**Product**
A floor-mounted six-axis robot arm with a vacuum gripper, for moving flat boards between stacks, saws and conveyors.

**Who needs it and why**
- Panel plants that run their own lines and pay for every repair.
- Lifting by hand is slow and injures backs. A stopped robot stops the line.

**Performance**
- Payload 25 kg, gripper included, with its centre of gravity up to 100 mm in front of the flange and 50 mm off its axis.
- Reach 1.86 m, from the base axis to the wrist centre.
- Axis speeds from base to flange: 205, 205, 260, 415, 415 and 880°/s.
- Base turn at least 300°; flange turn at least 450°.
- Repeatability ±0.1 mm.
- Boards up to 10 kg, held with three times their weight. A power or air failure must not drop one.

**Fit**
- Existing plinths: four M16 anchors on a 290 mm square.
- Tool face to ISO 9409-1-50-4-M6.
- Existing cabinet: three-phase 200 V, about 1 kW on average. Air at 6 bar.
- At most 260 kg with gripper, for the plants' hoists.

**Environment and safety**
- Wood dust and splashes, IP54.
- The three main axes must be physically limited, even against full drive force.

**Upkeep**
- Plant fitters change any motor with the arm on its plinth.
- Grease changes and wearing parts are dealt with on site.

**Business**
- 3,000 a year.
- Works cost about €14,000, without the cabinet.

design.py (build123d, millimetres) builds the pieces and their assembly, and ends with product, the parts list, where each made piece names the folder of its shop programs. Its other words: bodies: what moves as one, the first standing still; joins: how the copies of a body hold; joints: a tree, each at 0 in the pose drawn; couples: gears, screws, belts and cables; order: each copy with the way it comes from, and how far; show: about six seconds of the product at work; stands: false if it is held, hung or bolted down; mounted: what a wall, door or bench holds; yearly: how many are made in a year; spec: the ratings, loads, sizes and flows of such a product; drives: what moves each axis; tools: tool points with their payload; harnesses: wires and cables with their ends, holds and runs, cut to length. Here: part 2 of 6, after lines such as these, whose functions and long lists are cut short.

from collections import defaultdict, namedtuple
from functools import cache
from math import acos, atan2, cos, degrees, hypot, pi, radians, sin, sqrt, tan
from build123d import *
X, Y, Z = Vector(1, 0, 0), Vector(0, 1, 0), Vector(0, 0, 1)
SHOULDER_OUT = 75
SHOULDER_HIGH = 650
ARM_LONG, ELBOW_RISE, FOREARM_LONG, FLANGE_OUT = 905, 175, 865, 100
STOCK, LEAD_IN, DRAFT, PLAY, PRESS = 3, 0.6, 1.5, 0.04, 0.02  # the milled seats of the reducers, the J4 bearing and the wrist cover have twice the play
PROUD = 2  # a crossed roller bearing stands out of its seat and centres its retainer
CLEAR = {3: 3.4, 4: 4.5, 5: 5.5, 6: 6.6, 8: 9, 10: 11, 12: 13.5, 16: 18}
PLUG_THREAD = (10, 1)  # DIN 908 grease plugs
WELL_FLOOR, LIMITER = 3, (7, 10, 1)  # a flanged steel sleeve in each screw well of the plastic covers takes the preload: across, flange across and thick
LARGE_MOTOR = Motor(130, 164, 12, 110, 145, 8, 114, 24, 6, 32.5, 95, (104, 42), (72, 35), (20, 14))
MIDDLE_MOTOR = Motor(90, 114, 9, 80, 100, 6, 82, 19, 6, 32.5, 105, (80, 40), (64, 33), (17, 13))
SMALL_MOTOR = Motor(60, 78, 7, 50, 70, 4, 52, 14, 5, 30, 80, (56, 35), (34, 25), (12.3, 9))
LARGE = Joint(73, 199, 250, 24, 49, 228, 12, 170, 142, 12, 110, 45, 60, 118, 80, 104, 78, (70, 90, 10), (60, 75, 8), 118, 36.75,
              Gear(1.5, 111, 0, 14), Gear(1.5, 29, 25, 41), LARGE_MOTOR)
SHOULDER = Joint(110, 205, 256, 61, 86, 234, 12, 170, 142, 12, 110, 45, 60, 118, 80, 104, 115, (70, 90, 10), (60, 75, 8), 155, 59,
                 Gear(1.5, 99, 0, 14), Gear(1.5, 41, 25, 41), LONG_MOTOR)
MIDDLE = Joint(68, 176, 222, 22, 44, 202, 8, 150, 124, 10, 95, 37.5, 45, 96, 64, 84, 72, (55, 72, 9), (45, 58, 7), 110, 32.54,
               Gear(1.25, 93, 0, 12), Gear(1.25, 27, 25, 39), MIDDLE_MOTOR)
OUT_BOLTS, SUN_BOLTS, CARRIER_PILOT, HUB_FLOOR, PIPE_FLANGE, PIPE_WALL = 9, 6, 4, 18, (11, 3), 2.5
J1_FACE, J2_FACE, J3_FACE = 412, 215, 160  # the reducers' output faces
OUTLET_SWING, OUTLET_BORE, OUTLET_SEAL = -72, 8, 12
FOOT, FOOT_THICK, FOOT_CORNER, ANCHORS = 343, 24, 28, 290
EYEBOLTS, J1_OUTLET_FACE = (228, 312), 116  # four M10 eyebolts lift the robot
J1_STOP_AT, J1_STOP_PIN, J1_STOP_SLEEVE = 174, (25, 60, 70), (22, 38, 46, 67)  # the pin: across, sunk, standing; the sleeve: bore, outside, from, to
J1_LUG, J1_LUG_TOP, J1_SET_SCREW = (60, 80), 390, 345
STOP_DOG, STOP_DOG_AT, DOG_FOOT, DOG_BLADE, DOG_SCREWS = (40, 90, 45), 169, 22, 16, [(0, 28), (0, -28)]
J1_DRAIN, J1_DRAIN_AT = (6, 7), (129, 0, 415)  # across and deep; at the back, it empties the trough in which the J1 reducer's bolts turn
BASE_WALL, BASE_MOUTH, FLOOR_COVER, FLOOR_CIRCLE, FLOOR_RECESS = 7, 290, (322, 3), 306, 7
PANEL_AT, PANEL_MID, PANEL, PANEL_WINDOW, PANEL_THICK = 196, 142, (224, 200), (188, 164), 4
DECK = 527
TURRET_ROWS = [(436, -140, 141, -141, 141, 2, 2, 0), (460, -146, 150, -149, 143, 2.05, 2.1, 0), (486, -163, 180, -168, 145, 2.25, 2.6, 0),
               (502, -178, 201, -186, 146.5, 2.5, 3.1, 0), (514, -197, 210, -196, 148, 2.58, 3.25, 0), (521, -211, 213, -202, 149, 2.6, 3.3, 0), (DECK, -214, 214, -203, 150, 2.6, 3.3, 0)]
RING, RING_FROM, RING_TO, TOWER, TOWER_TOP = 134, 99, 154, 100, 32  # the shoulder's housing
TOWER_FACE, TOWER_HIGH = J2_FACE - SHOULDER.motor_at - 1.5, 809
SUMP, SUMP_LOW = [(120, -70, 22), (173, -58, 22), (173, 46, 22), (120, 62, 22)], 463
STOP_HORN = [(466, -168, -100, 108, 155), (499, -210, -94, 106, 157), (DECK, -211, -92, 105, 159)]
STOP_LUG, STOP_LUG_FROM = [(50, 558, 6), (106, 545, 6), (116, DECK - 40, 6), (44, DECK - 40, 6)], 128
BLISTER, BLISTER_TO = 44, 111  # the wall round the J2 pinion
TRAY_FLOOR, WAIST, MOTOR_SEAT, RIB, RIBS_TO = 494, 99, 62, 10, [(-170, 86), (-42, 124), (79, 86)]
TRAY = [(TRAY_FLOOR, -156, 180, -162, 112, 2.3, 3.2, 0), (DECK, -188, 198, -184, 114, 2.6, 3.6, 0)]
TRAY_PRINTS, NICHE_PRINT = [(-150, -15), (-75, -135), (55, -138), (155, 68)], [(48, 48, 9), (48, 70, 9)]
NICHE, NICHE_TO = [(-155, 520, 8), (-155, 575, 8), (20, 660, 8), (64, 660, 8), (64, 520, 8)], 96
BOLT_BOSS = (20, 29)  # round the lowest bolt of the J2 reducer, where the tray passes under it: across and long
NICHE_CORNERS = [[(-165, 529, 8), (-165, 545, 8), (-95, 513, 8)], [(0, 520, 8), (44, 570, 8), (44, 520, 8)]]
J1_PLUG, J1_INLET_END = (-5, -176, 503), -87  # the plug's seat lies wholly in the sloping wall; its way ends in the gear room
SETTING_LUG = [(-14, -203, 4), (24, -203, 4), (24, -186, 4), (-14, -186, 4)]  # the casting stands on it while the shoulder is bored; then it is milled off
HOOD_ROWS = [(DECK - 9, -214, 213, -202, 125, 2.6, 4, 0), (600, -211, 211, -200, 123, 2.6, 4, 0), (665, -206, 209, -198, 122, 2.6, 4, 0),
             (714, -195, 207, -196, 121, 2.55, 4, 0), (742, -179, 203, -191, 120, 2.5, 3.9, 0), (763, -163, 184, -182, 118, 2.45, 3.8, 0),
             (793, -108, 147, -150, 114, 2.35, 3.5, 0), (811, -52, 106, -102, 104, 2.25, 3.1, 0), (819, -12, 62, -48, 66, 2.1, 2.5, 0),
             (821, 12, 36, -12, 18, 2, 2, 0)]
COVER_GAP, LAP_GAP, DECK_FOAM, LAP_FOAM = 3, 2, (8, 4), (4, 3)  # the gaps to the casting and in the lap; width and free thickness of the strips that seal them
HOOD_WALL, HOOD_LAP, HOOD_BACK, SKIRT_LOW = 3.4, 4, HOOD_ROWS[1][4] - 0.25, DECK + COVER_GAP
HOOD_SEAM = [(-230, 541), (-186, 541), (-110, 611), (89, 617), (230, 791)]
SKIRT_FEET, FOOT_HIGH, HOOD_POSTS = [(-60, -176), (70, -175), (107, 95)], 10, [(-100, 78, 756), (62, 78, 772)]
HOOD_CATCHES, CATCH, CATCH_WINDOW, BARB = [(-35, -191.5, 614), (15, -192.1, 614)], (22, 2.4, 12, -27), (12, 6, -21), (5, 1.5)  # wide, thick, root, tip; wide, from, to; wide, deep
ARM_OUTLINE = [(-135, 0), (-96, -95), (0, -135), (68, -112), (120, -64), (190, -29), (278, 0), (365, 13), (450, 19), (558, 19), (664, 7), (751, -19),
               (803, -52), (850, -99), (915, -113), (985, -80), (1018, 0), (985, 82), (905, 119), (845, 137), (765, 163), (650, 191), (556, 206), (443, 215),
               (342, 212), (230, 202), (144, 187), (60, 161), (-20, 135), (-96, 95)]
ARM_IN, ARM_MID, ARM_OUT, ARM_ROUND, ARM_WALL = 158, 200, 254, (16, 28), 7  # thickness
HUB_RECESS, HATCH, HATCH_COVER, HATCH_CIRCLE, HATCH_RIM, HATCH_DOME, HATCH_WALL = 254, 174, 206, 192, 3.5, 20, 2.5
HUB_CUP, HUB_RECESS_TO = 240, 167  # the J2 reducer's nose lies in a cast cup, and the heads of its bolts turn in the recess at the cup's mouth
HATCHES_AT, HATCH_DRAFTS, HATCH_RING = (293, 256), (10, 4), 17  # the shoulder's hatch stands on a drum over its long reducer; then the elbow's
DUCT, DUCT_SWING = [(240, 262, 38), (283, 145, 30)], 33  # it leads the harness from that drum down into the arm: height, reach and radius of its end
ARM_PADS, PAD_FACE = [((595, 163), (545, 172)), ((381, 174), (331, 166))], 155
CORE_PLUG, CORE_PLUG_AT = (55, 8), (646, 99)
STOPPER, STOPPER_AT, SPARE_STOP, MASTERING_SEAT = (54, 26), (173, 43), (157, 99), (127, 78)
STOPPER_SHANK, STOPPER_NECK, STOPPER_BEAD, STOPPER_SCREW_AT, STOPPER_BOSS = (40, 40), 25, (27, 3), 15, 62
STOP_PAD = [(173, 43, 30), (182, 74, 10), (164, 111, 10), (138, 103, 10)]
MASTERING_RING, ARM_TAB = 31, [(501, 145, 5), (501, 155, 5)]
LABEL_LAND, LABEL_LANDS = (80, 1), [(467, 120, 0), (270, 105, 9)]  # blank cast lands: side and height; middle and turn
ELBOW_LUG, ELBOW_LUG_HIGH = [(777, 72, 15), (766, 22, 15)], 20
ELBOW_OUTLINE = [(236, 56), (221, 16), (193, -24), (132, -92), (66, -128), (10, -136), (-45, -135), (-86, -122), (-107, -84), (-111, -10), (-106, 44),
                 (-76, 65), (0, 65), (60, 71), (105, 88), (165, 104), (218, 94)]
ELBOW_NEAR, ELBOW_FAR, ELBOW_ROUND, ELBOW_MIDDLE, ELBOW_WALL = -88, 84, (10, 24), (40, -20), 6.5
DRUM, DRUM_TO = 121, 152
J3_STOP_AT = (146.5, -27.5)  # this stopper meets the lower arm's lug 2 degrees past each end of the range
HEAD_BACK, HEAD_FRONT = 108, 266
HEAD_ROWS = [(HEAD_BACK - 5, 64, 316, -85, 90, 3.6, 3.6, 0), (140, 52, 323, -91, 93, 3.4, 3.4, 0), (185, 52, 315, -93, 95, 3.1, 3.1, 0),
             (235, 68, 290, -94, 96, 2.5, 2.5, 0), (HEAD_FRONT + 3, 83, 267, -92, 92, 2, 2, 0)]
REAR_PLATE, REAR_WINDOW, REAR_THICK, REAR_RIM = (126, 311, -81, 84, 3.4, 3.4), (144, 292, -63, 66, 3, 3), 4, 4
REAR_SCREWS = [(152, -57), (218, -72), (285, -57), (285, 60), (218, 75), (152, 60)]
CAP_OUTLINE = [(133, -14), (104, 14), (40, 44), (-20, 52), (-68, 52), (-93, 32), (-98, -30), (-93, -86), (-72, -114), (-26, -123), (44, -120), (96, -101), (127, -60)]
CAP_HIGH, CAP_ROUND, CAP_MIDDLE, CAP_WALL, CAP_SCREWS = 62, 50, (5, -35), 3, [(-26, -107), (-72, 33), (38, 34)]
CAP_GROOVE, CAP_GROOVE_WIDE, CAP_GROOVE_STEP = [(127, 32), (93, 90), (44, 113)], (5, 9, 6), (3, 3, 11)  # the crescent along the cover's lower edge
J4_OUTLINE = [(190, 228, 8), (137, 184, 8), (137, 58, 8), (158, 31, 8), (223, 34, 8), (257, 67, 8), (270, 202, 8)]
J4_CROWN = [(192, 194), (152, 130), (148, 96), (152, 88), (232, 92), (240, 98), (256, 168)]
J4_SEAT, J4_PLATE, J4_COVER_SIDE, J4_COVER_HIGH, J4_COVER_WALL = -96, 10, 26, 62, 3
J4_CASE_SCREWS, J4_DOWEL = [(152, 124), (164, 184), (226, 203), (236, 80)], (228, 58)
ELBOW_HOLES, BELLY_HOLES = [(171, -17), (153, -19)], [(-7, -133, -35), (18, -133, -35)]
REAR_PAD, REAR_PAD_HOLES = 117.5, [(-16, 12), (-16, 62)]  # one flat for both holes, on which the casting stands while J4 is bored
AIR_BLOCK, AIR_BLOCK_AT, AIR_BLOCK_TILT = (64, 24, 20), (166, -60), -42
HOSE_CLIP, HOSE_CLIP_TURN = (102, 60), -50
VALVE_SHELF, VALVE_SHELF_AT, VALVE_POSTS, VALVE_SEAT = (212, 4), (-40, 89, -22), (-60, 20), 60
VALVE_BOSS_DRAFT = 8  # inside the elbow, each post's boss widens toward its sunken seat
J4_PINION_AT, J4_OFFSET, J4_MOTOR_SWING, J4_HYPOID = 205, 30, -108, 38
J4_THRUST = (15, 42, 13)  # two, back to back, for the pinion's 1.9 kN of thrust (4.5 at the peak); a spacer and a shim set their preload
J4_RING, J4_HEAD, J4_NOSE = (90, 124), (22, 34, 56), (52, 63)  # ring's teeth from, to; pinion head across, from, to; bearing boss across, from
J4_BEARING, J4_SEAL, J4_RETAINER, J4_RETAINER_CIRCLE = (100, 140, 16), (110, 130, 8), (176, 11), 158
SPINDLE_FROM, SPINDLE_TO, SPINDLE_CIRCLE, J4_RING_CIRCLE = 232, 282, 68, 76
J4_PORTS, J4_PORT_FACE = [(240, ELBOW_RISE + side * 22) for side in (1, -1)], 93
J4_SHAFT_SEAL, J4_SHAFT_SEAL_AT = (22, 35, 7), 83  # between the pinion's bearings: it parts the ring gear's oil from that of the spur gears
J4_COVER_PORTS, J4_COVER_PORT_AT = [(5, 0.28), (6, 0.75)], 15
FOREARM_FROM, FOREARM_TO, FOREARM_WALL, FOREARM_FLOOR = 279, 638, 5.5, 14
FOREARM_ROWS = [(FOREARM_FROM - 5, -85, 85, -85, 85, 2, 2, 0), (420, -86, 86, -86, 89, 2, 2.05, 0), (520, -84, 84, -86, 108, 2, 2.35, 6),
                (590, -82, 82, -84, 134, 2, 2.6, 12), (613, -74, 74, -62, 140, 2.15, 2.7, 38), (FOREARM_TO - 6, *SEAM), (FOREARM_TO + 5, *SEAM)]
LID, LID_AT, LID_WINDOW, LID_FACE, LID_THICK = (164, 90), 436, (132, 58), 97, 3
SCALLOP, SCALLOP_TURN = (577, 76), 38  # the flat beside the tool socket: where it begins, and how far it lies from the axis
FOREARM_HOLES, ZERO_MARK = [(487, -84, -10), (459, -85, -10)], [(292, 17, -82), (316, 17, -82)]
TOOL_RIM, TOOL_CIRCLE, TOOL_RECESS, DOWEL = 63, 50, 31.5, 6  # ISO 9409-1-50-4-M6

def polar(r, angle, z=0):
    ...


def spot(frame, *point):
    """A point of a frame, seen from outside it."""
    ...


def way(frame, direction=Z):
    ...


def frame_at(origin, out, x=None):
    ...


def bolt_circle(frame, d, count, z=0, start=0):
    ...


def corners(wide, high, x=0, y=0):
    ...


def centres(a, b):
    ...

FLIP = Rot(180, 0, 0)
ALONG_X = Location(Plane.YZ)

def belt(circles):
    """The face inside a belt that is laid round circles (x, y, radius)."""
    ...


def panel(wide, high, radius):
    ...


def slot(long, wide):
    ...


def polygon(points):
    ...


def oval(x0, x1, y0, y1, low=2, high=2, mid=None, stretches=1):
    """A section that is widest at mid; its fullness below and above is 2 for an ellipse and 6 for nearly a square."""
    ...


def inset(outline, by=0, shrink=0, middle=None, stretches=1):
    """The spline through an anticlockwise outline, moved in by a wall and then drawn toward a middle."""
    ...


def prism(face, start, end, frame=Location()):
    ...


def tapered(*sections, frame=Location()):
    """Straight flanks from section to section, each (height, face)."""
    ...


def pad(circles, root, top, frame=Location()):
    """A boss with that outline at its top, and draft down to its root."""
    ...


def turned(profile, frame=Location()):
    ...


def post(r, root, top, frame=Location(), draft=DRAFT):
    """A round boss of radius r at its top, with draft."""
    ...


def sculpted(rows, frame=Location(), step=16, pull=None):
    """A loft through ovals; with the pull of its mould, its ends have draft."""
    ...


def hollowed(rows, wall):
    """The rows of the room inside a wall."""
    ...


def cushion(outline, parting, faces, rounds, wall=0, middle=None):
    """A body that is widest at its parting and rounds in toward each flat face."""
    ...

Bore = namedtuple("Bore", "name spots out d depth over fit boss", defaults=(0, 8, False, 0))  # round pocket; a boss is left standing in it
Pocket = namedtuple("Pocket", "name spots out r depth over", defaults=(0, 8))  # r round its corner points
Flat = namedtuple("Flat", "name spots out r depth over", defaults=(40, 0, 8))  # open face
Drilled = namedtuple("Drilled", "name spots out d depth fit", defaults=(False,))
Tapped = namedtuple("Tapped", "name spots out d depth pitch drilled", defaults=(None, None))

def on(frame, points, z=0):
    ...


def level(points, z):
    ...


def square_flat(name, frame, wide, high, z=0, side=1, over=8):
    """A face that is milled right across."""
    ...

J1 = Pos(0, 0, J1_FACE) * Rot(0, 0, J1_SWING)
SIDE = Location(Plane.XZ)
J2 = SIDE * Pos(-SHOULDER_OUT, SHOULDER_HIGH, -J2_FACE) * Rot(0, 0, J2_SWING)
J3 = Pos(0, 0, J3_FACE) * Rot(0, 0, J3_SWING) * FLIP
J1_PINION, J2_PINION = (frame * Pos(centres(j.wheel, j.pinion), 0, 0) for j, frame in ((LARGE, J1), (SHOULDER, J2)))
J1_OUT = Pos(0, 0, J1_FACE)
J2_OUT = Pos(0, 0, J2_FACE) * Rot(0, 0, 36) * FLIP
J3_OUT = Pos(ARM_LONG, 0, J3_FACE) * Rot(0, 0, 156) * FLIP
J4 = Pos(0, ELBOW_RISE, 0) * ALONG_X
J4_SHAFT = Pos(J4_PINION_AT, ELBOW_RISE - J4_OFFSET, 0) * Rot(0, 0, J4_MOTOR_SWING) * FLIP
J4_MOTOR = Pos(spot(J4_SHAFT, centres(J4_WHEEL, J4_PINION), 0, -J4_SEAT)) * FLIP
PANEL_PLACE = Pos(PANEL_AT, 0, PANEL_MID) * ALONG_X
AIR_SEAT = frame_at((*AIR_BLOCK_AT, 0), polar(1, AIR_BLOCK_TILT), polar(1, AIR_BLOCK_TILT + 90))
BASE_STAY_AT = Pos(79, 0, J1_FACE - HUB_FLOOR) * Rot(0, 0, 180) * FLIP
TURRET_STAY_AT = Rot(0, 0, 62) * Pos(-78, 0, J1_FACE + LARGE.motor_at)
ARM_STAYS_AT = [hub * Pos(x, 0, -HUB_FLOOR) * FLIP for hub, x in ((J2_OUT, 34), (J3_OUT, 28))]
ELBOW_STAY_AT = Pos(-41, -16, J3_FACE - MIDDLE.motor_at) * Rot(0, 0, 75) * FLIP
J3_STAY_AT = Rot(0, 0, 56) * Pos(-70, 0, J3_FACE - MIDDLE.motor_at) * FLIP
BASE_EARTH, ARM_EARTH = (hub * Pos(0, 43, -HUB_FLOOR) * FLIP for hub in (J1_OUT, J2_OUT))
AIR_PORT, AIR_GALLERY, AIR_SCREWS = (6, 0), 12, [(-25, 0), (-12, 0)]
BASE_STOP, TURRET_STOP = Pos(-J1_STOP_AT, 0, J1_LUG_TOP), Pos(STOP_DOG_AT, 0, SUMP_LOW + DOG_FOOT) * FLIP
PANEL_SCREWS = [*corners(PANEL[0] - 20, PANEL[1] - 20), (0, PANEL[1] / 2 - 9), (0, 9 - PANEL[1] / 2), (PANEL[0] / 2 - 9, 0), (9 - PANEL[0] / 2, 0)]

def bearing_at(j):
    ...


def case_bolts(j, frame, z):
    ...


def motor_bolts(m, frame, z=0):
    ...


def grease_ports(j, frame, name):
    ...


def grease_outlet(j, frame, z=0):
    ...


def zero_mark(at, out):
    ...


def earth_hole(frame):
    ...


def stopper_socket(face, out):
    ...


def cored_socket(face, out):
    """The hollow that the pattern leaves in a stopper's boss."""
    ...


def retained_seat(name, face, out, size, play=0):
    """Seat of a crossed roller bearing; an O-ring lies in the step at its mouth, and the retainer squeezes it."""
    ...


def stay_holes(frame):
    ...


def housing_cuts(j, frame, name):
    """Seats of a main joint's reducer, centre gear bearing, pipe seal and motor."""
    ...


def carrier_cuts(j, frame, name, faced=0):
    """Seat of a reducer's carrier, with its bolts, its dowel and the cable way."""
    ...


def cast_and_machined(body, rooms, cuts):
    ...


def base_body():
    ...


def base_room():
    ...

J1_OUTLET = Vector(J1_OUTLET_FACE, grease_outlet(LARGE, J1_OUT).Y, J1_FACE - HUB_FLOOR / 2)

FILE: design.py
def base_cuts():
    anchors, outlet = level(corners(ANCHORS, ANCHORS), FOOT_THICK - 1), grease_outlet(LARGE, J1_OUT)
    return [square_flat("underside", Location(), FOOT, FOOT, side=-1),
            Bore("floor cover seat", [Z * FLOOR_RECESS], -Z, FLOOR_COVER[0] + 2),
            Tapped("floor cover screws", bolt_circle(Location(), FLOOR_CIRCLE, 8, FLOOR_RECESS, 22.5), -Z, 5, 11),
            Pocket("datum edge", level([(-FOOT / 2 - 7, side * FOOT / 2) for side in (1, -1)], FOOT_THICK + 4), -Z, 11, over=FOOT_THICK + 12),
            Bore("top face", [Vector(0, 0, J1_FACE + CARRIER_PILOT)], Z, LARGE.carrier + 30),
            *carrier_cuts(LARGE, J1_OUT, "J1"),
            Bore("anchor seats", anchors, Z, 34),
            Drilled("anchor holes", level(corners(ANCHORS, ANCHORS), 0), -Z, CLEAR[16], FOOT_THICK + 4),
            Tapped("eyebolt threads", level(corners(*EYEBOLTS), 0), -Z, 10, FOOT_THICK + 4),
            Bore("eyebolt seats", level(corners(*EYEBOLTS), FOOT_THICK - 1), Z, 26),
            Bore("stop pin face", [BASE_STOP.position], Z, 34), Bore("stop pin socket", [BASE_STOP.position], Z, *J1_STOP_PIN[:2], fit=True),
            Drilled("J1 grease way", [outlet], Z, OUTLET_BORE, HUB_FLOOR / 2),
            Bore("J1 grease outlet seat", [J1_OUTLET], X, 16, over=16),
            Tapped("J1 grease outlet", [J1_OUTLET], X, PLUG_THREAD[0], 10, PLUG_THREAD[1], round(J1_OUTLET_FACE - outlet.X)),
            Bore("drain spot face", [Vector(*J1_DRAIN_AT)], X, 10, over=16), Drilled("trough drain", [Vector(*J1_DRAIN_AT)], X, *J1_DRAIN),
            stay_holes(BASE_STAY_AT), earth_hole(BASE_EARTH),
            square_flat("panel face", PANEL_PLACE, *PANEL)._replace(r=25),
            Pocket("panel window", on(PANEL_PLACE, corners(PANEL_WINDOW[0] - 22, PANEL_WINDOW[1] - 22)), X, 12, 17),
            Tapped("panel screws", on(PANEL_PLACE, PANEL_SCREWS), X, 5, 11),
            Tapped("stop pin set screw", [Vector(-J1_STOP_AT - J1_LUG[0] / 2, 0, J1_SET_SCREW)], -X, 8, 22), zero_mark((0, 140.5, 428), Y)]


def make_base():
    return cast_and_machined(base_body(), [base_room()], base_cuts())


# ======== Turret

def arch(r, low=DECK):
    """The outline of the shoulder's housing: round above its axis, with draft down to the deck."""
    foot = r + (SHOULDER_HIGH - low + 40) * tan(radians(DRAFT)) - 5
    return [(-SHOULDER_OUT, SHOULDER_HIGH, r), (-SHOULDER_OUT - foot, low - 40, 5), (-SHOULDER_OUT + foot, low - 40, 5)]


def upright(circles, near, far, top):
    """A wall on the deck, from near to far at its top, with draft on both faces."""
    lean = (top - DECK) * tan(radians(1))
    with BuildPart() as wall:
        extrude(SIDE * belt(circles), 2 * RING_TO, both=True)
        extrude(Plane.YZ * polygon([(near - lean, DECK), (far + lean, DECK), (far, top), (near, top)]), 300, both=True, mode=Mode.INTERSECT)
    return wall.part


def shoulder_housing(grow=0):
    return upright(arch(RING + grow), RING_FROM - grow, RING_TO + 1.5, SHOULDER_HIGH + RING + 1 + grow)


def tower():
    """The wall that carries the J2 motor."""
    top, _, _, rear = motor_bolts(LARGE_MOTOR, J2_PINION)
    return upright([*arch(TOWER)[:2], (rear.X + 13, DECK - 40, 5), (rear.X, rear.Z, 11), (top.X + TOWER_TOP, top.Z, 11), (top.X, top.Z, 11)], TOWER_FACE, RING_FROM - 1, TOWER_HIGH)


def stopper_at(lean):
    """Where the arm's stopper stands beside the turret at that lean of the arm."""
    p = polar(hypot(*STOPPER_AT), 90 + lean - degrees(atan2(STOPPER_AT[1], STOPPER_AT[0])))
    return Vector(p.X - SHOULDER_OUT, RING_TO, p.Y + SHOULDER_HIGH)


def j1_motor_seat(root):
    """A round seat with an ear for each screw."""
    bolts, top = motor_bolts(LARGE_MOTOR, J1_PINION), J1_FACE + LARGE.motor_at + STOCK
    return [post(MOTOR_SEAT, root, top, Pos(*tuple(J1_PINION.position)[:2])), *(pad([(p.X, p.Y, 9) for p in bolts[k::2]], root, top) for k in (0, 1))]


@cache
def turret_body():
    seat = J1_FACE + LARGE.motor_at + STOCK
    top = motor_bolts(LARGE_MOTOR, J2_PINION)[0]
    with BuildPart() as turret:
        add(sculpted(TURRET_ROWS, step=8))
        add(pad(SUMP, DECK - 8, SUMP_LOW))
        housing = shoulder_housing()
        add(housing)
        add(upright([(J2_PINION.position.X, J2_PINION.position.Z, BLISTER), (-SHOULDER_OUT, SHOULDER_HIGH, BLISTER)], RING_FROM - 6, BLISTER_TO, top.Z))
        extrude(housing.faces().sort_by(Axis.Z)[0], 14, taper=25)
        add(tapered(*((z, Pos((x0 + x1) / 2, (y0 + y1) / 2) * panel(x1 - x0, y1 - y0, 4)) for z, x0, x1, y0, y1 in STOP_HORN)))
        lug = upright(STOP_LUG, STOP_LUG_FROM, RING_TO + 2, STOP_LUG[0][1] + 10)
        add(lug)
        extrude(lug.faces().sort_by(Axis.Z)[0], 22, taper=25)
        add(tower())
        for x, y, z in HOOD_POSTS:
            add(post(11, z - 50, z + STOCK, Pos(x, y)))
        add(j1_motor_seat(DECK - 2))
        add(pad([(-58, 22, 14), (-40, -64, 14), (20, -48, 14), (40, 20, 14)], DECK - 2, seat))
        for x, y in SKIRT_FEET:
            add(post(8, DECK - 2, seat, Pos(x, y)))
        add(pad(SETTING_LUG, DECK, DECK + 36))
    return turret.part


def gear_room(j, frame, mouth, through=0):
    """The cored room of a main joint, with its machining stock left on."""
    steps = [(j.flange / 2 - 2, mouth - 25), (j.flange / 2 - 4, j.flange_to - STOCK), (j.body / 2 - STOCK, j.flange_to - STOCK), (j.body / 2 - STOCK - 1, j.long - 1),
             (j.wheel.module * j.wheel.teeth / 2 + 3, j.long - 1), (j.wheel.module * j.wheel.teeth / 2 + 2, bearing_at(j) - STOCK)]
    if through:
        steps += [(j.pipe / 2 - 2, bearing_at(j) - STOCK), (j.pipe / 2 - 4, through)]
    return turned([(0, mouth - 25), *steps, (0, steps[-1][1])], frame)


@cache
def turret_rooms():
    """The two gear rooms, each shut but for its reducer and motor; and the tray."""
    floor, far = TRAY_FLOOR - 1, TRAY[1][4]
    with BuildPart() as waist:
        add(gear_room(LARGE, J1, TURRET_ROWS[0][0] - J1_FACE, LARGE.motor_at + 25))
        add(post(tip_radius(LARGE.pinion) - 1, LARGE.long + 5, LARGE.motor_at + 25, J1_PINION))
    with BuildPart() as shoulder:
        add(gear_room(SHOULDER, J2, J2_FACE - RING_TO, SHOULDER.motor_at - 8))
        add(pad([(0, 0, tip_radius(SHOULDER.pinion)), (-18, 32, 10)], SHOULDER.long + 5, SHOULDER.motor_at - 12, J2_PINION))
        add(upright(arch(RING), 0, RING_TO + 1.5, SHOULDER_HIGH + RING + 1), mode=Mode.INTERSECT)
        add(prism(belt(arch(70, DECK + 45)), -RING_TO - 35, -RING_TO - 2, SIDE))
    with BuildPart() as tray:
        add(tapered(*((z + (z == DECK), oval(*size, 12)) for z, *size in TRAY)))
        add(upright(NICHE, TOWER_FACE - 0.5, NICHE_TO - 5, TOWER_HIGH))
        add([post(15, DECK, DECK + 30, Pos(*at), 5) for at in TRAY_PRINTS])
        add([prism(belt(corner), -far - 4, 6 - NICHE_TO, SIDE) for corner in NICHE_CORNERS])
        add([post(WAIST, floor, DECK + 2), *j1_motor_seat(floor)], mode=Mode.SUBTRACT)
        add([post(r, SHOULDER.flange_to + 1, SHOULDER.motor_at + 22, frame, 0) for r, frame in ((WAIST, J2), (MOTOR_SEAT, J2_PINION))], mode=Mode.SUBTRACT)
        lowest = min(case_bolts(SHOULDER, J2, SHOULDER.flange_to), key=lambda p: p.Z)
        add(post(BOLT_BOSS[0] / 2, 0, BOLT_BOSS[1], frame_at(lowest, -Y)), mode=Mode.SUBTRACT)
        add([pad([(x, 60, RIB / 2), (x, y, RIB / 2)], floor, SHOULDER_HIGH + 30) for x, y in RIBS_TO], mode=Mode.SUBTRACT)
        add([pad([(x, y, 8), (1.2 * x, 1.2 * y, 8)], floor, DECK + 6) for x, y in SKIRT_FEET], mode=Mode.SUBTRACT)
        add(pad([(J1_PLUG[0], y, 11) for y in (-WAIST, J1_PLUG[1])], floor, J1_PLUG[2] + 12), mode=Mode.SUBTRACT)
        add(pad([(x, y, 10) for x, y in corners(60, 68, STOP_DOG_AT + 18)], floor, DECK - 8), mode=Mode.SUBTRACT)
        add(pad(NICHE_PRINT, DECK, SHOULDER_HIGH))
    return [waist.part, shoulder.part, tray.part]


def turret_cuts():
    seat, face = J1_FACE + LARGE.motor_at, J2_FACE - SHOULDER.motor_at
    feet, posts = level(SKIRT_FEET, seat), [Vector(*p) for p in HOOD_POSTS]
    return [Flat("J2 motor face", [Vector(x, face, z) for x, z in ((-230, 620), (140, 620), (140, 820), (-230, 820))], -Y),
            Flat("setting lug", [Vector(x, SETTING_LUG[0][1] - 2, DECK + 18) for x in (-80, 90)], -Y),
            square_flat("shoulder rim", SIDE * Pos(-SHOULDER_OUT, SHOULDER_HIGH), 2 * RING + 10, 2 * RING + 10, -RING_TO, -1),
            Flat("setting lug off", level(corners(24, 40, 5, -216), DECK - 0.3), Z, 20, over=40),
            Flat("J1 motor face", level([(-125, 12), (-125, -100), (235, -100), (235, 12)], seat), Z),
            *housing_cuts(LARGE, J1, "J1"), *housing_cuts(SHOULDER, J2, "J2"),
            *(Pocket("stop seat", [stopper_at(a), stopper_at(b)], Y, STOPPER[0] / 2 + 3, 28) for a, b in ((122, 141), (-88, -101))),
            Bore("cover seats", feet + posts, Z, 24, over=30),
            Tapped("cover screws", feet + posts, Z, 5, 14),
            stay_holes(TURRET_STAY_AT),
            Bore("J1 grease inlet seat", [Vector(*J1_PLUG)], -Y, 16, over=22),
            Tapped("J1 grease inlet", [Vector(*J1_PLUG)], -Y, PLUG_THREAD[0], 10, PLUG_THREAD[1], J1_INLET_END - J1_PLUG[1]),
            Pocket("stop dog pocket", on(TURRET_STOP, corners(STOP_DOG[0] - 11.6, STOP_DOG[1] - 11.6)), -Z, 6, over=DOG_FOOT + 12),
            Bore("stop dog corners", on(TURRET_STOP, corners(STOP_DOG[0] - 5, STOP_DOG[1] - 5)), -Z, 10, over=DOG_FOOT + 12),
            Tapped("stop dog screws", on(TURRET_STOP, DOG_SCREWS), -Z, 10, 26),
            zero_mark((0, 141.5, 443), Y), zero_mark((-SHOULDER_OUT, RING_TO - 8, SHOULDER_HIGH + RING), Z)]


def make_turret():
    return cast_and_machined(turret_body(), turret_rooms(), turret_cuts())


@cache
def hood_skin(wall=0):
    return sculpted(hollowed(HOOD_ROWS, wall), step=22)


def under_seam(rise=0, low=DECK - 40):
    """All that lies under the seam between skirt and hood."""
    return prism(polygon([(HOOD_SEAM[0][0], low), *((x, z + rise) for x, z in HOOD_SEAM), (HOOD_SEAM[-1][0], low)]), -230, 230, SIDE)


def wells(places, top, grow=0):
    """Screw wells that stand on (x, y, z); grown by their wall, the bosses round them."""
    return [post(5.5 + grow, top, z + (0 if grow else WELL_FLOOR), Pos(x, y), 0.75) for x, y, z in places]


SKIRT_WELLS = [(x, y, J1_FACE + LARGE.motor_at) for x, y in SKIRT_FEET]


def skirt_feet(rise):
    """The square feet of the skirt and the room over them, from that height on."""
    return [tapered(*((h, Pos(x, y) * polygon(corners(*[15.5 + (h - z) / 28] * 2))) for h in (z + rise, 700))) for x, y, z in SKIRT_WELLS]


def barb_columns():
    """The skirt's barbs and the room over them."""
    wide, deep = BARB
    return [tapered(*((z, polygon(corners(wide + grow, 8 + grow, 0, deep - 4))) for z, grow in ((CATCH_WINDOW[2], 0), (60, 3))), frame=Pos(at)) for at in HOOD_CATCHES]


def barb_ramps():
    land = CATCH_WINDOW[2] + 1.5
    return [prism(polygon([(BARB[1] + 0.5, land - 1), (-2.9, land + 10), (-3.4, 10), (BARB[1] + 2, 10)]), -BARB[0], BARB[0], Pos(at) * ALONG_X) for at in HOOD_CATCHES]


@cache
def skirt_body():
    with BuildPart() as body:
        add(hood_skin() & under_seam(0, SKIRT_LOW))
        add(hood_skin(HOOD_WALL / 2 + 0.15) & under_seam(HOOD_LAP, SKIRT_LOW))
        add(skirt_feet(FOOT_HIGH), mode=Mode.SUBTRACT)
        add(barb_ramps(), mode=Mode.SUBTRACT)
        add(wells(SKIRT_WELLS, 700), mode=Mode.SUBTRACT)
        add(well_holes(SKIRT_WELLS), mode=Mode.SUBTRACT)
    return body.part


@cache
def skirt_rooms():
    with BuildPart() as room:
        add(hood_skin(HOOD_WALL))
        add(skirt_feet(0), mode=Mode.SUBTRACT)
        add(barb_columns(), mode=Mode.SUBTRACT)
        for x, y, z in SKIRT_WELLS:
            rib = Pos(x, y + (15 if y > 0 else -15))
            add(tapered((z, rib * polygon(corners(1.4, 20))), (700, rib * polygon(corners(4.6, 20)))), mode=Mode.SUBTRACT)
    return [room.part, shoulder_housing(COVER_GAP)]


def make_turret_skirt():
    with BuildPart() as skirt:
        add(skirt_body())
        for room in skirt_rooms():
            add(room, mode=Mode.SUBTRACT)
    return skirt.part


@cache
def hood_body():
    with BuildPart() as body:
        add(hood_skin())
        split(bisect_by=Plane.XZ.offset(-HOOD_BACK), keep=Keep.TOP)
        add(wells(HOOD_POSTS, 830), mode=Mode.SUBTRACT)
        add(well_holes(HOOD_POSTS), mode=Mode.SUBTRACT)
    return body.part


@cache
def hood_rooms():
    bosses = wells(HOOD_POSTS, 830, 2.2)
    return [under_seam(), hood_skin(HOOD_WALL / 2 - 0.15) & under_seam(HOOD_LAP + LAP_GAP), hood_skin(HOOD_WALL) - bosses, shoulder_housing(COVER_GAP)]


def well_holes(places):
    return [post(LIMITER[0] / 2, z + WELL_FLOOR + 1, z, Pos(x, y), 0) for x, y, z in places]


def hood_catches():
    """Each loop hangs from a shelf on the wall, behind the foam, and has a lead-in at its tip."""
    (wide, thick, root, tip), (window, top, bar) = CATCH, CATCH_WINDOW
    with BuildPart() as loop:
        add(prism(polygon([(-5.5, root + 0.15), (thick, root), (thick, tip), (1.2, tip), (0.3, tip + 2), (0, root - 2), (-5.5, root - 2)]), -wide / 2, wide / 2, ALONG_X))
        add(prism(polygon(corners(window, top - bar, 0, (top + bar) / 2)), -thick - 1, 1, SIDE), mode=Mode.SUBTRACT)
    return [Pos(at) * loop.part for at in HOOD_CATCHES]


def make_turret_hood():
    with BuildPart() as hood:
        add(hood_body())
        for room in hood_rooms():
            add(room, mode=Mode.SUBTRACT)
        add(hood_catches())
    return hood.part


def make_turret_seal():
    """One loop of foam strip: along the deck under the skirt, and over the shoulder's housing under the hood."""
    wide, thick = DECK_FOAM
    with BuildPart() as seal:
        add(prism(polygon(corners(460, 460)), DECK, DECK + thick))
        add(shoulder_housing(thick))
        add([shoulder_housing(), tower()], mode=Mode.SUBTRACT)
        add(hood_skin(), mode=Mode.INTERSECT)
        add(hood_skin(wide), mode=Mode.SUBTRACT)
    return seal.part


def make_lap_seal():
    """A foam strip on the skirt's tongue."""
    wide, thick = LAP_FOAM
    with BuildPart() as seal:
        add(under_seam(HOOD_LAP + thick) - under_seam(HOOD_LAP))
        add(hood_skin(HOOD_WALL / 2), mode=Mode.INTERSECT)
        add([hood_skin(HOOD_WALL / 2 + wide), shoulder_housing(DECK_FOAM[1])], mode=Mode.SUBTRACT)
    return seal.part


# ======== Lower arm

HUBS = [Location(), Pos(ARM_LONG, 0, 0)]
HATCHES = [hub * Pos(0, 0, z) for hub, z in zip(HUBS, HATCHES_AT)]
ARM_OUTLETS = [grease_outlet(j, hub, -HUB_FLOOR) for j, hub in ((SHOULDER, J2_OUT), (MIDDLE, J3_OUT))]


def pad_corners(a, b):
    """An accessory pad round its two holes."""
    frame = Pos((a[0] + b[0]) / 2, (a[1] + b[1]) / 2) * Rot(0, 0, degrees(atan2(b[1] - a[1], b[0] - a[0])))
    return [(p.X, p.Y, 6) for p in on(frame, corners(70, 20))]


def duct(wall=0):
    """The harness's way out of the shoulder's drum; with a wall, the room in it."""
    return tapered(*((z - wall, belt([(0, 0, r - wall), (reach, 0, r - wall)])) for z, reach, r in DUCT), frame=Rot(0, 0, DUCT_SWING))


@cache
def arm_body():
    with BuildPart() as arm:
        add(cushion(ARM_OUTLINE, ARM_MID, (ARM_IN, ARM_OUT), ARM_ROUND))
        add([post(HATCH_COVER / 2 + 1, ARM_MID + 4, z + STOCK, hub, draft) for hub, z, draft in zip(HUBS, HATCHES_AT, HATCH_DRAFTS)])
        add(duct())
        add(post(MIDDLE.carrier / 2 + 10, ARM_IN + 3, J3_FACE - CARRIER_PILOT - STOCK, HUBS[1]))
        add([pad(circles, ARM_IN + 4, PAD_FACE - 2) for circles in (STOP_PAD, ARM_TAB, *(pad_corners(*holes) for holes in ARM_PADS))])
        side, high = LABEL_LAND
        add([pad([(p.X, p.Y, 3) for p in on(Pos(x, y) * Rot(0, 0, turn), corners(side - 6, side - 6))], ARM_IN + 4, ARM_IN - high) for x, y, turn in LABEL_LANDS])
        add(post(MASTERING_RING / 2, ARM_IN + 4, PAD_FACE - 2, Pos(*MASTERING_SEAT)))
        lug = pad(ELBOW_LUG, ARM_IN + 3, ARM_IN - ELBOW_LUG_HIGH)
        add(lug.fillet(7, lug.edges().group_by(Axis.Z)[0]))
        add(cored_socket(Vector(*STOPPER_AT, PAD_FACE), -Z), mode=Mode.SUBTRACT)
    return arm.part

@cache
def arm_room():
    with BuildPart() as room:
        add(cushion(ARM_OUTLINE, ARM_MID, (ARM_IN, ARM_OUT), ARM_ROUND, ARM_WALL))
        add(post(HATCH_COVER / 2 + 1 - ARM_WALL, J2_FACE, HATCHES_AT[0] + STOCK, draft=HATCH_DRAFTS[0]))
        add(duct(ARM_WALL))
        for hub, floor, hatch, r in zip(HUBS, (J2_FACE, J3_FACE), HATCHES_AT, (HUB_CUP / 2 + 11, MIDDLE.carrier / 2 + 22)):
            top = floor + HUB_FLOOR + STOCK
            add(turned([(0, ARM_IN), (r + 3, ARM_IN), (r, top - 13), (HATCH / 2 + 2, top - 10), (HATCH / 2 - 3, top), (0, top)], hub), mode=Mode.SUBTRACT)
            add(post(HATCH_COVER / 2 + 1, hatch + 5, hatch - HATCH_RING, hub, 20), mode=Mode.SUBTRACT)
            add(post(HATCH / 2 - 1, top + 8, hatch + 30, hub))
        add([pad(circles, ARM_IN, ARM_IN + 17) for circles in (STOP_PAD, *(pad_corners(*holes) for holes in ARM_PADS))], mode=Mode.SUBTRACT)
        r, floor = STOPPER_BOSS / 2, PAD_FACE + STOPPER_SHANK[1] + 4  # the stopper's boss ties both walls
        add(turned([(0, ARM_IN), (r + 2, ARM_IN), (r, floor), (14, floor + 20), (14, ARM_OUT), (0, ARM_OUT)], Pos(*STOPPER_AT)), mode=Mode.SUBTRACT)
        add(post(CORE_PLUG[0] / 2 + 8, ARM_IN, ARM_IN + 13, Pos(*CORE_PLUG_AT)), mode=Mode.SUBTRACT)
        add(post(CORE_PLUG[0] / 2 - STOCK - 1, ARM_IN + 20, ARM_IN - 25, Pos(*CORE_PLUG_AT)))
    return room.part


def arm_cup():
    """The room for the J2 reducer's nose, which reaches past the parting and has a core of its own."""
    return post(HUB_CUP / 2, J2_FACE - CARRIER_PILOT - STOCK, ARM_IN - 25)


def arm_cuts():
    holes = [p for pair in ARM_PADS for p in pair]
    return [Bore("J2 face", [Vector(0, 0, J2_FACE - CARRIER_PILOT)], -Z, SHOULDER.body + 10),
            Bore("J2 recess", [Vector(0, 0, HUB_RECESS_TO)], -Z, HUB_RECESS, over=15),
            Bore("J3 face", [Vector(ARM_LONG, 0, J3_FACE - CARRIER_PILOT)], -Z, MIDDLE.carrier + 30),
            Flat("pads", level([(60, 40), (230, 20), (690, 150), (690, 190), (60, 190)], PAD_FACE), -Z),
            *(square_flat("hatch face", hatch, HATCH_COVER, HATCH_COVER) for hatch in HATCHES),
            *carrier_cuts(SHOULDER, J2_OUT, "J2", HATCH - 3), *carrier_cuts(MIDDLE, J3_OUT, "J3", HATCH - 3),
            Bore("core plug seat", level([CORE_PLUG_AT], ARM_IN), -Z, *CORE_PLUG, fit=True),
            Bore("mastering seat", level([MASTERING_SEAT], PAD_FACE), -Z, 22, 4),
            Tapped("accessory holes", level(holes, PAD_FACE), -Z, 8, 12),
            *stopper_socket(Vector(*STOPPER_AT, PAD_FACE), -Z),
            Bore("second stop seat", level([SPARE_STOP], PAD_FACE), -Z, 22, 7, fit=True),
            Tapped("hatch screws", [p for hatch in HATCHES for p in bolt_circle(hatch, HATCH_CIRCLE, 6)], Z, 5, 10),
            Tapped("grease outlets", ARM_OUTLETS, Z, PLUG_THREAD[0], 10, PLUG_THREAD[1], HUB_FLOOR + 1),
            *(zero_mark((x, 0, ARM_IN), -Z) for x in (RING + 7, ARM_LONG - DRUM - 5)),
            *map(stay_holes, ARM_STAYS_AT), earth_hole(ARM_EARTH)]


def make_lower_arm():
    return cast_and_machined(arm_body(), [arm_room(), arm_cup()], arm_cuts())


def hatch_dome(wall=0):
    r = HATCH / 2 + 2 - wall
    with BuildPart() as dome:
        with BuildSketch(Plane.XZ) as section:
            with BuildLine():
                Polyline((12, HATCH_DOME - wall), (0, HATCH_DOME - wall), (0, -wall), (r, -wall), (r - 3, HATCH_DOME - 7 - wall))
                TangentArc((12, HATCH_DOME - wall), (r - 3, HATCH_DOME - 7 - wall), tangent=(1, 0))
            make_face()
            fillet(section.vertices().sort_by(Axis.X)[-2], 7 - wall)
        revolve(axis=Axis.Z)
    return dome.part


def arm_cover_body():
    with BuildPart() as cover:
        add(hatch_dome())
        add(post(HATCH_COVER / 2 - 0.2, 0, HATCH_RIM, draft=3))
        with PolarLocations(HATCH_CIRCLE / 2, 6):
            Hole(CLEAR[5] / 2)
    return cover.part


def make_arm_cover():
    with BuildPart() as cover:
        add(arm_cover_body())
        add(hatch_dome(HATCH_WALL), mode=Mode.SUBTRACT)
    return cover.part


# ======== Elbow

J4_PIPE_END = SPINDLE_TO - MIDDLE.motor_at + 3
J4_SEAL_AT = J4_PIPE_END + 4
J3_STOP = Vector(*J3_STOP_AT, PAD_FACE - 1 - STOPPER[1])


@cache
def elbow_body():
    with BuildPart() as elbow:
        add(cushion(ELBOW_OUTLINE[::-1], 0, (ELBOW_NEAR - STOCK, ELBOW_FAR), ELBOW_ROUND, middle=ELBOW_MIDDLE))
        add(turned([(0, -12), (DRUM - 14, -12), (DRUM - 4, -8), (DRUM + 0.5, 0.2), (DRUM - 3, DRUM_TO, 2), (0, DRUM_TO)]))
        add(sculpted(HEAD_ROWS, ALONG_X, 24, Z))
        add(pad([(*J3_STOP_AT, STOPPER_BOSS / 2), (DRUM - 20, -19, STOPPER_BOSS / 2)], 8, J3_STOP.Z + STOCK))
        add(cored_socket(J3_STOP, Z), mode=Mode.SUBTRACT)
        add(pad([(min(x, HEAD_FRONT - 13), y, r - 1) for x, y, r in J4_OUTLINE], 0.1, J4_SEAT - STOCK))
        add([post(r, 2 * STOCK - J4_SEAT, floor, J4_SHAFT, 2) for r, floor in ((J4_NOSE[0] / 2 - 4, J4_NOSE[1] + 2), (J4_HEAD[0] / 2 - 2, J4_HEAD[1]))], mode=Mode.SUBTRACT)
        add(tapered((-9, slot(AIR_BLOCK[0] + 34, AIR_BLOCK[1] + 20)), (0.5, slot(AIR_BLOCK[0] + 24, AIR_BLOCK[1] + 6)), (STOCK, slot(AIR_BLOCK[0], 2)), frame=AIR_SEAT))
    return elbow.part


@cache
def elbow_rooms():
    wall = J3_FACE - MIDDLE.motor_at - STOCK
    j3_motor = J3 * Pos(centres(MIDDLE.wheel, MIDDLE.pinion), 0, 0)
    ring, bearing = J4_RING[1] / 2, HEAD_FRONT - J4_BEARING[2]
    head = hollowed(HEAD_ROWS, ELBOW_WALL)
    with BuildPart() as room:
        add(cushion(ELBOW_OUTLINE[::-1], 0, (ELBOW_NEAR + 1, ELBOW_FAR), ELBOW_ROUND, ELBOW_WALL, ELBOW_MIDDLE))
        add(turned([(0, -4), (DRUM - 16, -4), (DRUM - 8, 4), (DRUM - 10, ELBOW_FAR - 2), (0, ELBOW_FAR - 2)]))
        add(sculpted([(HEAD_BACK + 12, *head[0][1:]), *head[1:-1], (bearing - 4, 80, 276, -87, 88, 2.3, 2.3, 0)], ALONG_X, 24))
        # the walls of the J3 and J4 gear rooms
        add(post(72, ELBOW_FAR + 5, wall), mode=Mode.SUBTRACT)
        add(pad([(p.X, p.Y, 9) for p in motor_bolts(MIDDLE_MOTOR, j3_motor)], ELBOW_FAR + 5, wall), mode=Mode.SUBTRACT)
        add(turned([(0, J4_PIPE_END - 1), (40, J4_PIPE_END - 1), (52, J4_PIPE_END + 10), (54, J4_PINION_AT + 1), (ring + 9, J4_PINION_AT + 8), (ring + 9, HEAD_FRONT), (0, HEAD_FRONT)], J4), mode=Mode.SUBTRACT)
        add(post(J4_HEAD[0] + 3, -J4_SEAT, 20, J4_SHAFT), mode=Mode.SUBTRACT)
        add(pad([(x, ELBOW_RISE - J4_OFFSET, r) for x, r in ((J4_PINION_AT, J4_NOSE[0] / 2 + 7), (bearing, 18))], J4_SEAT, 22 - J4_NOSE[1]), mode=Mode.SUBTRACT)
        add([post(10, J4_PORT_FACE + 5, 50, Pos(*at)) for at in J4_PORTS], mode=Mode.SUBTRACT)
        add(post(12, ELBOW_FAR + 5, J3_STOP.Z - STOPPER_SHANK[1] - 26, Pos(*J3_STOP_AT)), mode=Mode.SUBTRACT)
        # openings for the two motors and the harness
        add(tapered((ELBOW_NEAR + 16, inset(CAP_OUTLINE, 6)), (ELBOW_NEAR - 28, inset(CAP_OUTLINE, 7.5))))
        add(pad([(x, y, 12) for x, y in corners(SMALL_MOTOR.square - 20, SMALL_MOTOR.square - 20)], -90, 28, J4_MOTOR))
        add(prism(oval(*REAR_WINDOW), HEAD_BACK - 30, HEAD_BACK + 20, ALONG_X))
        for x, y in CAP_SCREWS:
            rim = inset(CAP_OUTLINE).outer_wire().closest_points((x, y, 0))[0]
            add(pad([(x, y, 7), (rim.X, rim.Y, 7)], ELBOW_NEAR - STOCK, ELBOW_NEAR + 19), mode=Mode.SUBTRACT)
        add([post(8, J4_SEAT, J4_SEAT + 24, Pos(x, y)) for x, y in (*J4_CASE_SCREWS, J4_DOWEL, *ELBOW_HOLES)], mode=Mode.SUBTRACT)
        add([post(8, -3, 17, frame_at(p, Y)) for p in BELLY_HOLES] + [post(8, -3, 17, frame_at((-REAR_PAD, y, z), X)) for y, z in REAR_PAD_HOLES], mode=Mode.SUBTRACT)
        add([post(9, -12, 23, frame_at((x, VALVE_SEAT, VALVE_SHELF_AT[2] - 14), -Y), VALVE_BOSS_DRAFT) for x in VALVE_POSTS], mode=Mode.SUBTRACT)
    gears = turned([(0, J4_SEAL_AT + 10), (42, J4_SEAL_AT + 10), (47, J4_PINION_AT + 9), (ring - 1, J4_PINION_AT + 13), (ring - 1, HEAD_FRONT + 40), (0, HEAD_FRONT + 40)], J4)
    return [room.part, gears, gear_room(MIDDLE, J3, J3_FACE - DRUM_TO)]


CLIP = Pos(*HOSE_CLIP, ELBOW_NEAR) * Rot(0, 0, HOSE_CLIP_TURN) * FLIP
CLIP_SCREW = (0, 13)


def elbow_cuts():
    bearing = HEAD_FRONT - J4_BEARING[2]
    j3_motor = J3 * Pos(centres(MIDDLE.wheel, MIDDLE.pinion), 0, MIDDLE.motor_at)
    axis = lambda x: [spot(J4, 0, 0, x)]
    posts = [Vector(x, VALVE_SEAT, VALVE_SHELF_AT[2] - 14) for x in VALVE_POSTS]
    return [square_flat("J4 case seat", Pos(200, 130), 170, 220, J4_SEAT, -1),
            Flat("cover face", level([(-160, -160), (280, -160), (280, -20), (-160, -20)], ELBOW_NEAR), -Z),
            Flat("cover face", level([(-160, -20), (135, -20), (60, 55), (-160, 55)], ELBOW_NEAR), -Z),
            Pocket("clip face", level([(80, 50), (108, 50), (108, 86), (80, 86)], ELBOW_NEAR), -Z, 12),
            *(Pocket("stay face", on(foot, corners(30, 12, 17)), -Z, 6) for foot in (ELBOW_STAY_AT, J3_STAY_AT)),
            Pocket("J3 motor face", on(j3_motor, corners(*[MIDDLE_MOTOR.square - 36] * 2)), -Z, 20),
            Bore("J3 port faces", grease_ports(MIDDLE, J3, "J3"), -Z, 20),
            *housing_cuts(MIDDLE, J3, "J3"),
            stay_holes(ELBOW_STAY_AT), stay_holes(J3_STAY_AT),
            Bore("stopper seat", [J3_STOP], Z, STOPPER[0] + 2), *stopper_socket(J3_STOP, Z),
            Tapped("cover screws", [*level(CAP_SCREWS, ELBOW_NEAR), *on(CLIP, [CLIP_SCREW])], -Z, 5, 13),
            Tapped("accessory holes", level(ELBOW_HOLES, ELBOW_NEAR), -Z, 6, 10),
            Bore("J4 pinion tunnel", [spot(J4_SHAFT, 0, 0, -J4_SEAT)], -Z, J4_NOSE[0], -J4_SEAT - J4_NOSE[1] + 1, fit=True),
            Bore("J4 pinion room", [spot(J4_SHAFT, 0, 0, -J4_SEAT)], -Z, J4_HEAD[0] + 6, -J4_SEAT - J4_HEAD[1] + 6),
            Tapped("J4 case screws", level(J4_CASE_SCREWS, J4_SEAT), -Z, 6, 13),
            Drilled("J4 case dowel", level([J4_DOWEL], J4_SEAT), -Z, DOWEL, 10, True),
            Flat("rear face", on(ALONG_X, corners(200, 290, DRUM + 143), HEAD_BACK), -X),
            Flat("rear pad", on(ALONG_X, [(0, -60), (0, 190)], -REAR_PAD), -X),
            Tapped("rear plate screws", on(ALONG_X, REAR_SCREWS, HEAD_BACK), -X, 5, 9),
            Tapped("accessory holes", on(ALONG_X, REAR_PAD_HOLES, -REAR_PAD), -X, 6, 8),
            square_flat("front face", J4, 190, 190, HEAD_FRONT - PROUD),
            *retained_seat("J4", *axis(HEAD_FRONT - PROUD), X, J4_BEARING, 2 * PLAY),
            Bore("J4 gear room", axis(bearing), X, J4_RING[1] + 5, bearing - J4_PINION_AT - 10),
            Bore("J4 seal face", axis(J4_SEAL_AT + MIDDLE.seal[2]), X, MIDDLE.seal[1] + 14),
            Bore("J4 seal seat", axis(J4_SEAL_AT + MIDDLE.seal[2]), X, MIDDLE.seal[1], MIDDLE.seal[2], fit=True),
            Bore("J4 cable way", axis(J4_SEAL_AT), X, MIDDLE.pipe + 2, 6),
            Tapped("J4 retainer screws", bolt_circle(J4, J4_RETAINER_CIRCLE, 8, HEAD_FRONT - PROUD), X, 6, 12),
            Bore("J4 port faces", level(J4_PORTS, J4_PORT_FACE), Z, 16),
            Tapped("J4 grease ports", level(J4_PORTS, J4_PORT_FACE), Z, PLUG_THREAD[0], 10, PLUG_THREAD[1], 36),
            Bore("air block seat", on(AIR_SEAT, [(x, 0) for x in (-33, -11, 11, 33)]), way(AIR_SEAT), 36),
            Drilled("air way", on(AIR_SEAT, [AIR_PORT]), way(AIR_SEAT), 18, 18),
            Tapped("air block screws", on(AIR_SEAT, AIR_SCREWS), way(AIR_SEAT), 5, 13),
            Bore("valve post seats", posts, Y, 16, over=12),
            Tapped("valve post screws", posts, Y, 6, 16),
            Bore("accessory seats", [Vector(*p) for p in BELLY_HOLES], -Y, 14),
            Tapped("accessory holes", [Vector(*p) for p in BELLY_HOLES], -Y, 6, 8),
            zero_mark((0, 2.8 - DRUM, DRUM_TO - 7), -Y)]


def make_elbow_housing():
    return cast_and_machined(elbow_body(), elbow_rooms(), elbow_cuts())


CAP_WELLS = [(x, -y, 0) for x, y in CAP_SCREWS]


def cap_dome(wall=0):
    outline = [(x, -y) for x, y in CAP_OUTLINE[::-1]]
    return cushion(outline, -0.3 * wall, (CAP_HIGH,), (CAP_ROUND,), wall, (CAP_MIDDLE[0], -CAP_MIDDLE[1]))


def cap_groove(grow=0):
    """The crescent; grown by its wall, the rib that backs it."""
    line = Edge.make_three_point_arc(*CAP_GROOVE)

    def outline(by):
        a, b = ([line @ t + (line % t) * (2 * t - 1) * by + Z.cross(line % t) * side * (wide / 2 + by) for t, wide in zip((0, 0.5, 1), CAP_GROOVE_WIDE)] for side in (1, -1))
        return Face(Wire([Edge.make_three_point_arc(*a), Edge.make_line(a[2], b[2]), Edge.make_three_point_arc(*b[::-1]), Edge.make_line(b[0], a[0])]))

    return tapered((0 if grow else CAP_WALL, outline(grow)), (CAP_HIGH, outline(grow + 1)))


def elbow_cover_body():
    with BuildPart() as body:
        add(cap_dome())
        add(wells(CAP_WELLS, CAP_HIGH + 5), mode=Mode.SUBTRACT)
        add(well_holes(CAP_WELLS), mode=Mode.SUBTRACT)
        for place in (Location(), Pos(*CAP_GROOVE_STEP)):
            add(place * cap_groove(), mode=Mode.SUBTRACT)
    return body.part


def elbow_cover_room():
    with BuildPart() as room:
        add(cap_dome(CAP_WALL))
        add(wells(CAP_WELLS, CAP_HIGH + 5, 2.2), mode=Mode.SUBTRACT)
        add(cap_groove(CAP_WALL), mode=Mode.SUBTRACT)
    return room.part


def make_elbow_cover():
    with BuildPart() as cover:
        add(elbow_cover_body())
        add(elbow_cover_room(), mode=Mode.SUBTRACT)
    return cover.part


def shrunk(points, by):
    """An anticlockwise polygon with each side moved in."""
    points, out = [Vector(*p[:2]) for p in points], []
    for a, b, c in zip([points[-1], *points], points, [*points[1:], points[0]]):
        m, n = Z.cross(b - a).normalized(), Z.cross(c - b).normalized()
        out.append(tuple(b + (m + n) * (by / (1 + m.dot(n)))))
    return polygon(out)


def j4_facets(wall=0):
    return tapered((wall, shrunk(J4_OUTLINE, 4 + wall)), (0.4 * wall - J4_COVER_SIDE, shrunk(J4_OUTLINE, 5 + wall)), (wall - J4_COVER_HIGH, shrunk(J4_CROWN, 0.4 * wall)))


def j4_cover_body():
    with BuildPart() as cover:
        add(pad(J4_OUTLINE, 0, -J4_COVER_WALL))
        add(j4_facets())
        with Locations(*level(J4_OUTLINE, 0)):
            Hole(CLEAR[4] / 2)
    return cover.part


def j4_cover_ports():
    """Each lies square to a drafted side wall."""
    ports = []
    for side, share in J4_COVER_PORTS:
        a, b = (Vector(*J4_OUTLINE[k % len(J4_OUTLINE)][:2]) for k in (side, side + 1))
        out = (b - a).cross(Z).normalized()
        at = a + (b - a) * share - out * (4 + J4_COVER_PORT_AT / J4_COVER_SIDE) - Z * J4_COVER_PORT_AT
        ports.append(Tapped("oil port", [at], (out - Z / J4_COVER_SIDE).normalized(), PLUG_THREAD[0], 13, PLUG_THREAD[1]))
    return ports


def j4_cover_room():
    with BuildPart() as room:
        add(j4_facets(J4_COVER_WALL - 0.5))
        for port in j4_cover_ports():
            boss = port.spots[0] - port.out * 2
            add(post(8, -J4_COVER_HIGH, 8 - J4_COVER_PORT_AT, Pos(boss.X, boss.Y)), mode=Mode.SUBTRACT)
    return room.part


def make_j4_cover():
    return cast_and_machined(j4_cover_body(), [j4_cover_room()], j4_cover_ports())


def j4_case_body():
    with BuildPart() as case:
        add(pad(J4_OUTLINE, J4_SEAT + 2, J4_SEAT - J4_PLATE - 2))
        add(post(J4_NOSE[0] / 2 + 2, -J4_SEAT, J4_NOSE[1] - 2, J4_SHAFT))
        add([post(13, root, -J4_SEAT - 2, J4_SHAFT, 2) for root in (J4_NOSE[1] - 3, J4_PLATE - J4_SEAT + 3)], mode=Mode.SUBTRACT)
        add(post(SMALL_MOTOR.pilot / 2 - 3, J4_PLATE + 3, -3, J4_MOTOR), mode=Mode.SUBTRACT)
    return case.part


def j4_case_cuts():
    outer, axis = J4_SEAT - J4_PLATE, lambda z: [spot(J4_SHAFT, 0, 0, -z)]
    return [square_flat("cover face", Pos(200, 130), 170, 220, outer, -1),
            Bore("outer bearing seat", axis(outer), -Z, *J4_THRUST[1:], fit=True),
            Tapped("cover screws", level(J4_OUTLINE, outer), -Z, 4, 14),
            Drilled("case screws", level(J4_CASE_SCREWS, outer), -Z, CLEAR[6], 13),
            Bore("shaft seal seat", axis(outer + J4_THRUST[2]), -Z, J4_SHAFT_SEAL[1], -outer - J4_THRUST[2] - J4_SHAFT_SEAL_AT, fit=True),
            Bore("shaft way", axis(outer), -Z, J4_SHAFT_SEAL[1] - 3, J4_PLATE - J4_SEAT - J4_NOSE[1] + 3),
            Tapped("motor screws", motor_bolts(SMALL_MOTOR, J4_MOTOR, J4_PLATE), -Z, SMALL_MOTOR.screw, 14),
            Drilled("dowel", level([J4_DOWEL], outer), -Z, DOWEL, 14, True),
            Bore("nose face", axis(-J4_NOSE[1]), Z, J4_NOSE[0] + 10),
            Bore("nose and seat", axis(-J4_NOSE[1]), Z, 290, -J4_SEAT - J4_NOSE[1], fit=True, boss=J4_NOSE[0] - PLAY),
            Bore("inner bearing seat", axis(-J4_NOSE[1]), Z, *J4_THRUST[1:], fit=True),
            Bore("motor pilot", [J4_MOTOR.position], Z, SMALL_MOTOR.pilot, J4_PLATE + 0.5, fit=True),
            zero_mark((277.2, ELBOW_RISE + ZERO_MARK[0][1], J4_SEAT - J4_PLATE / 2), X)]


def make_j4_case():
    return cast_and_machined(j4_case_body(), [], j4_case_cuts())


# ======== Forearm and wrist

def scallop(wall=0):
    (start, floor), frame = (size - wall for size in SCALLOP), Rot(180 + SCALLOP_TURN, 0, 0)
    return prism(polygon([(start, floor), (FOREARM_TO, floor), (FOREARM_TO, floor + 20), (start - 8, floor + 20)]), -60, 60, frame * SIDE)


@cache
def forearm_body():
    lid = Pos(LID_AT, 0, 0)
    with BuildPart() as forearm:
        add(sculpted(FOREARM_ROWS, ALONG_X, 13, Y))
        add(scallop(), mode=Mode.SUBTRACT)
        add(tapered((60, slot(LID[0] + 16, LID[1] + 14)), (LID_FACE + 1.5, slot(LID[0] + 2, LID[1] + 2)), (LID_FACE + STOCK, slot(*LID_WINDOW)), frame=lid))
    return forearm.part
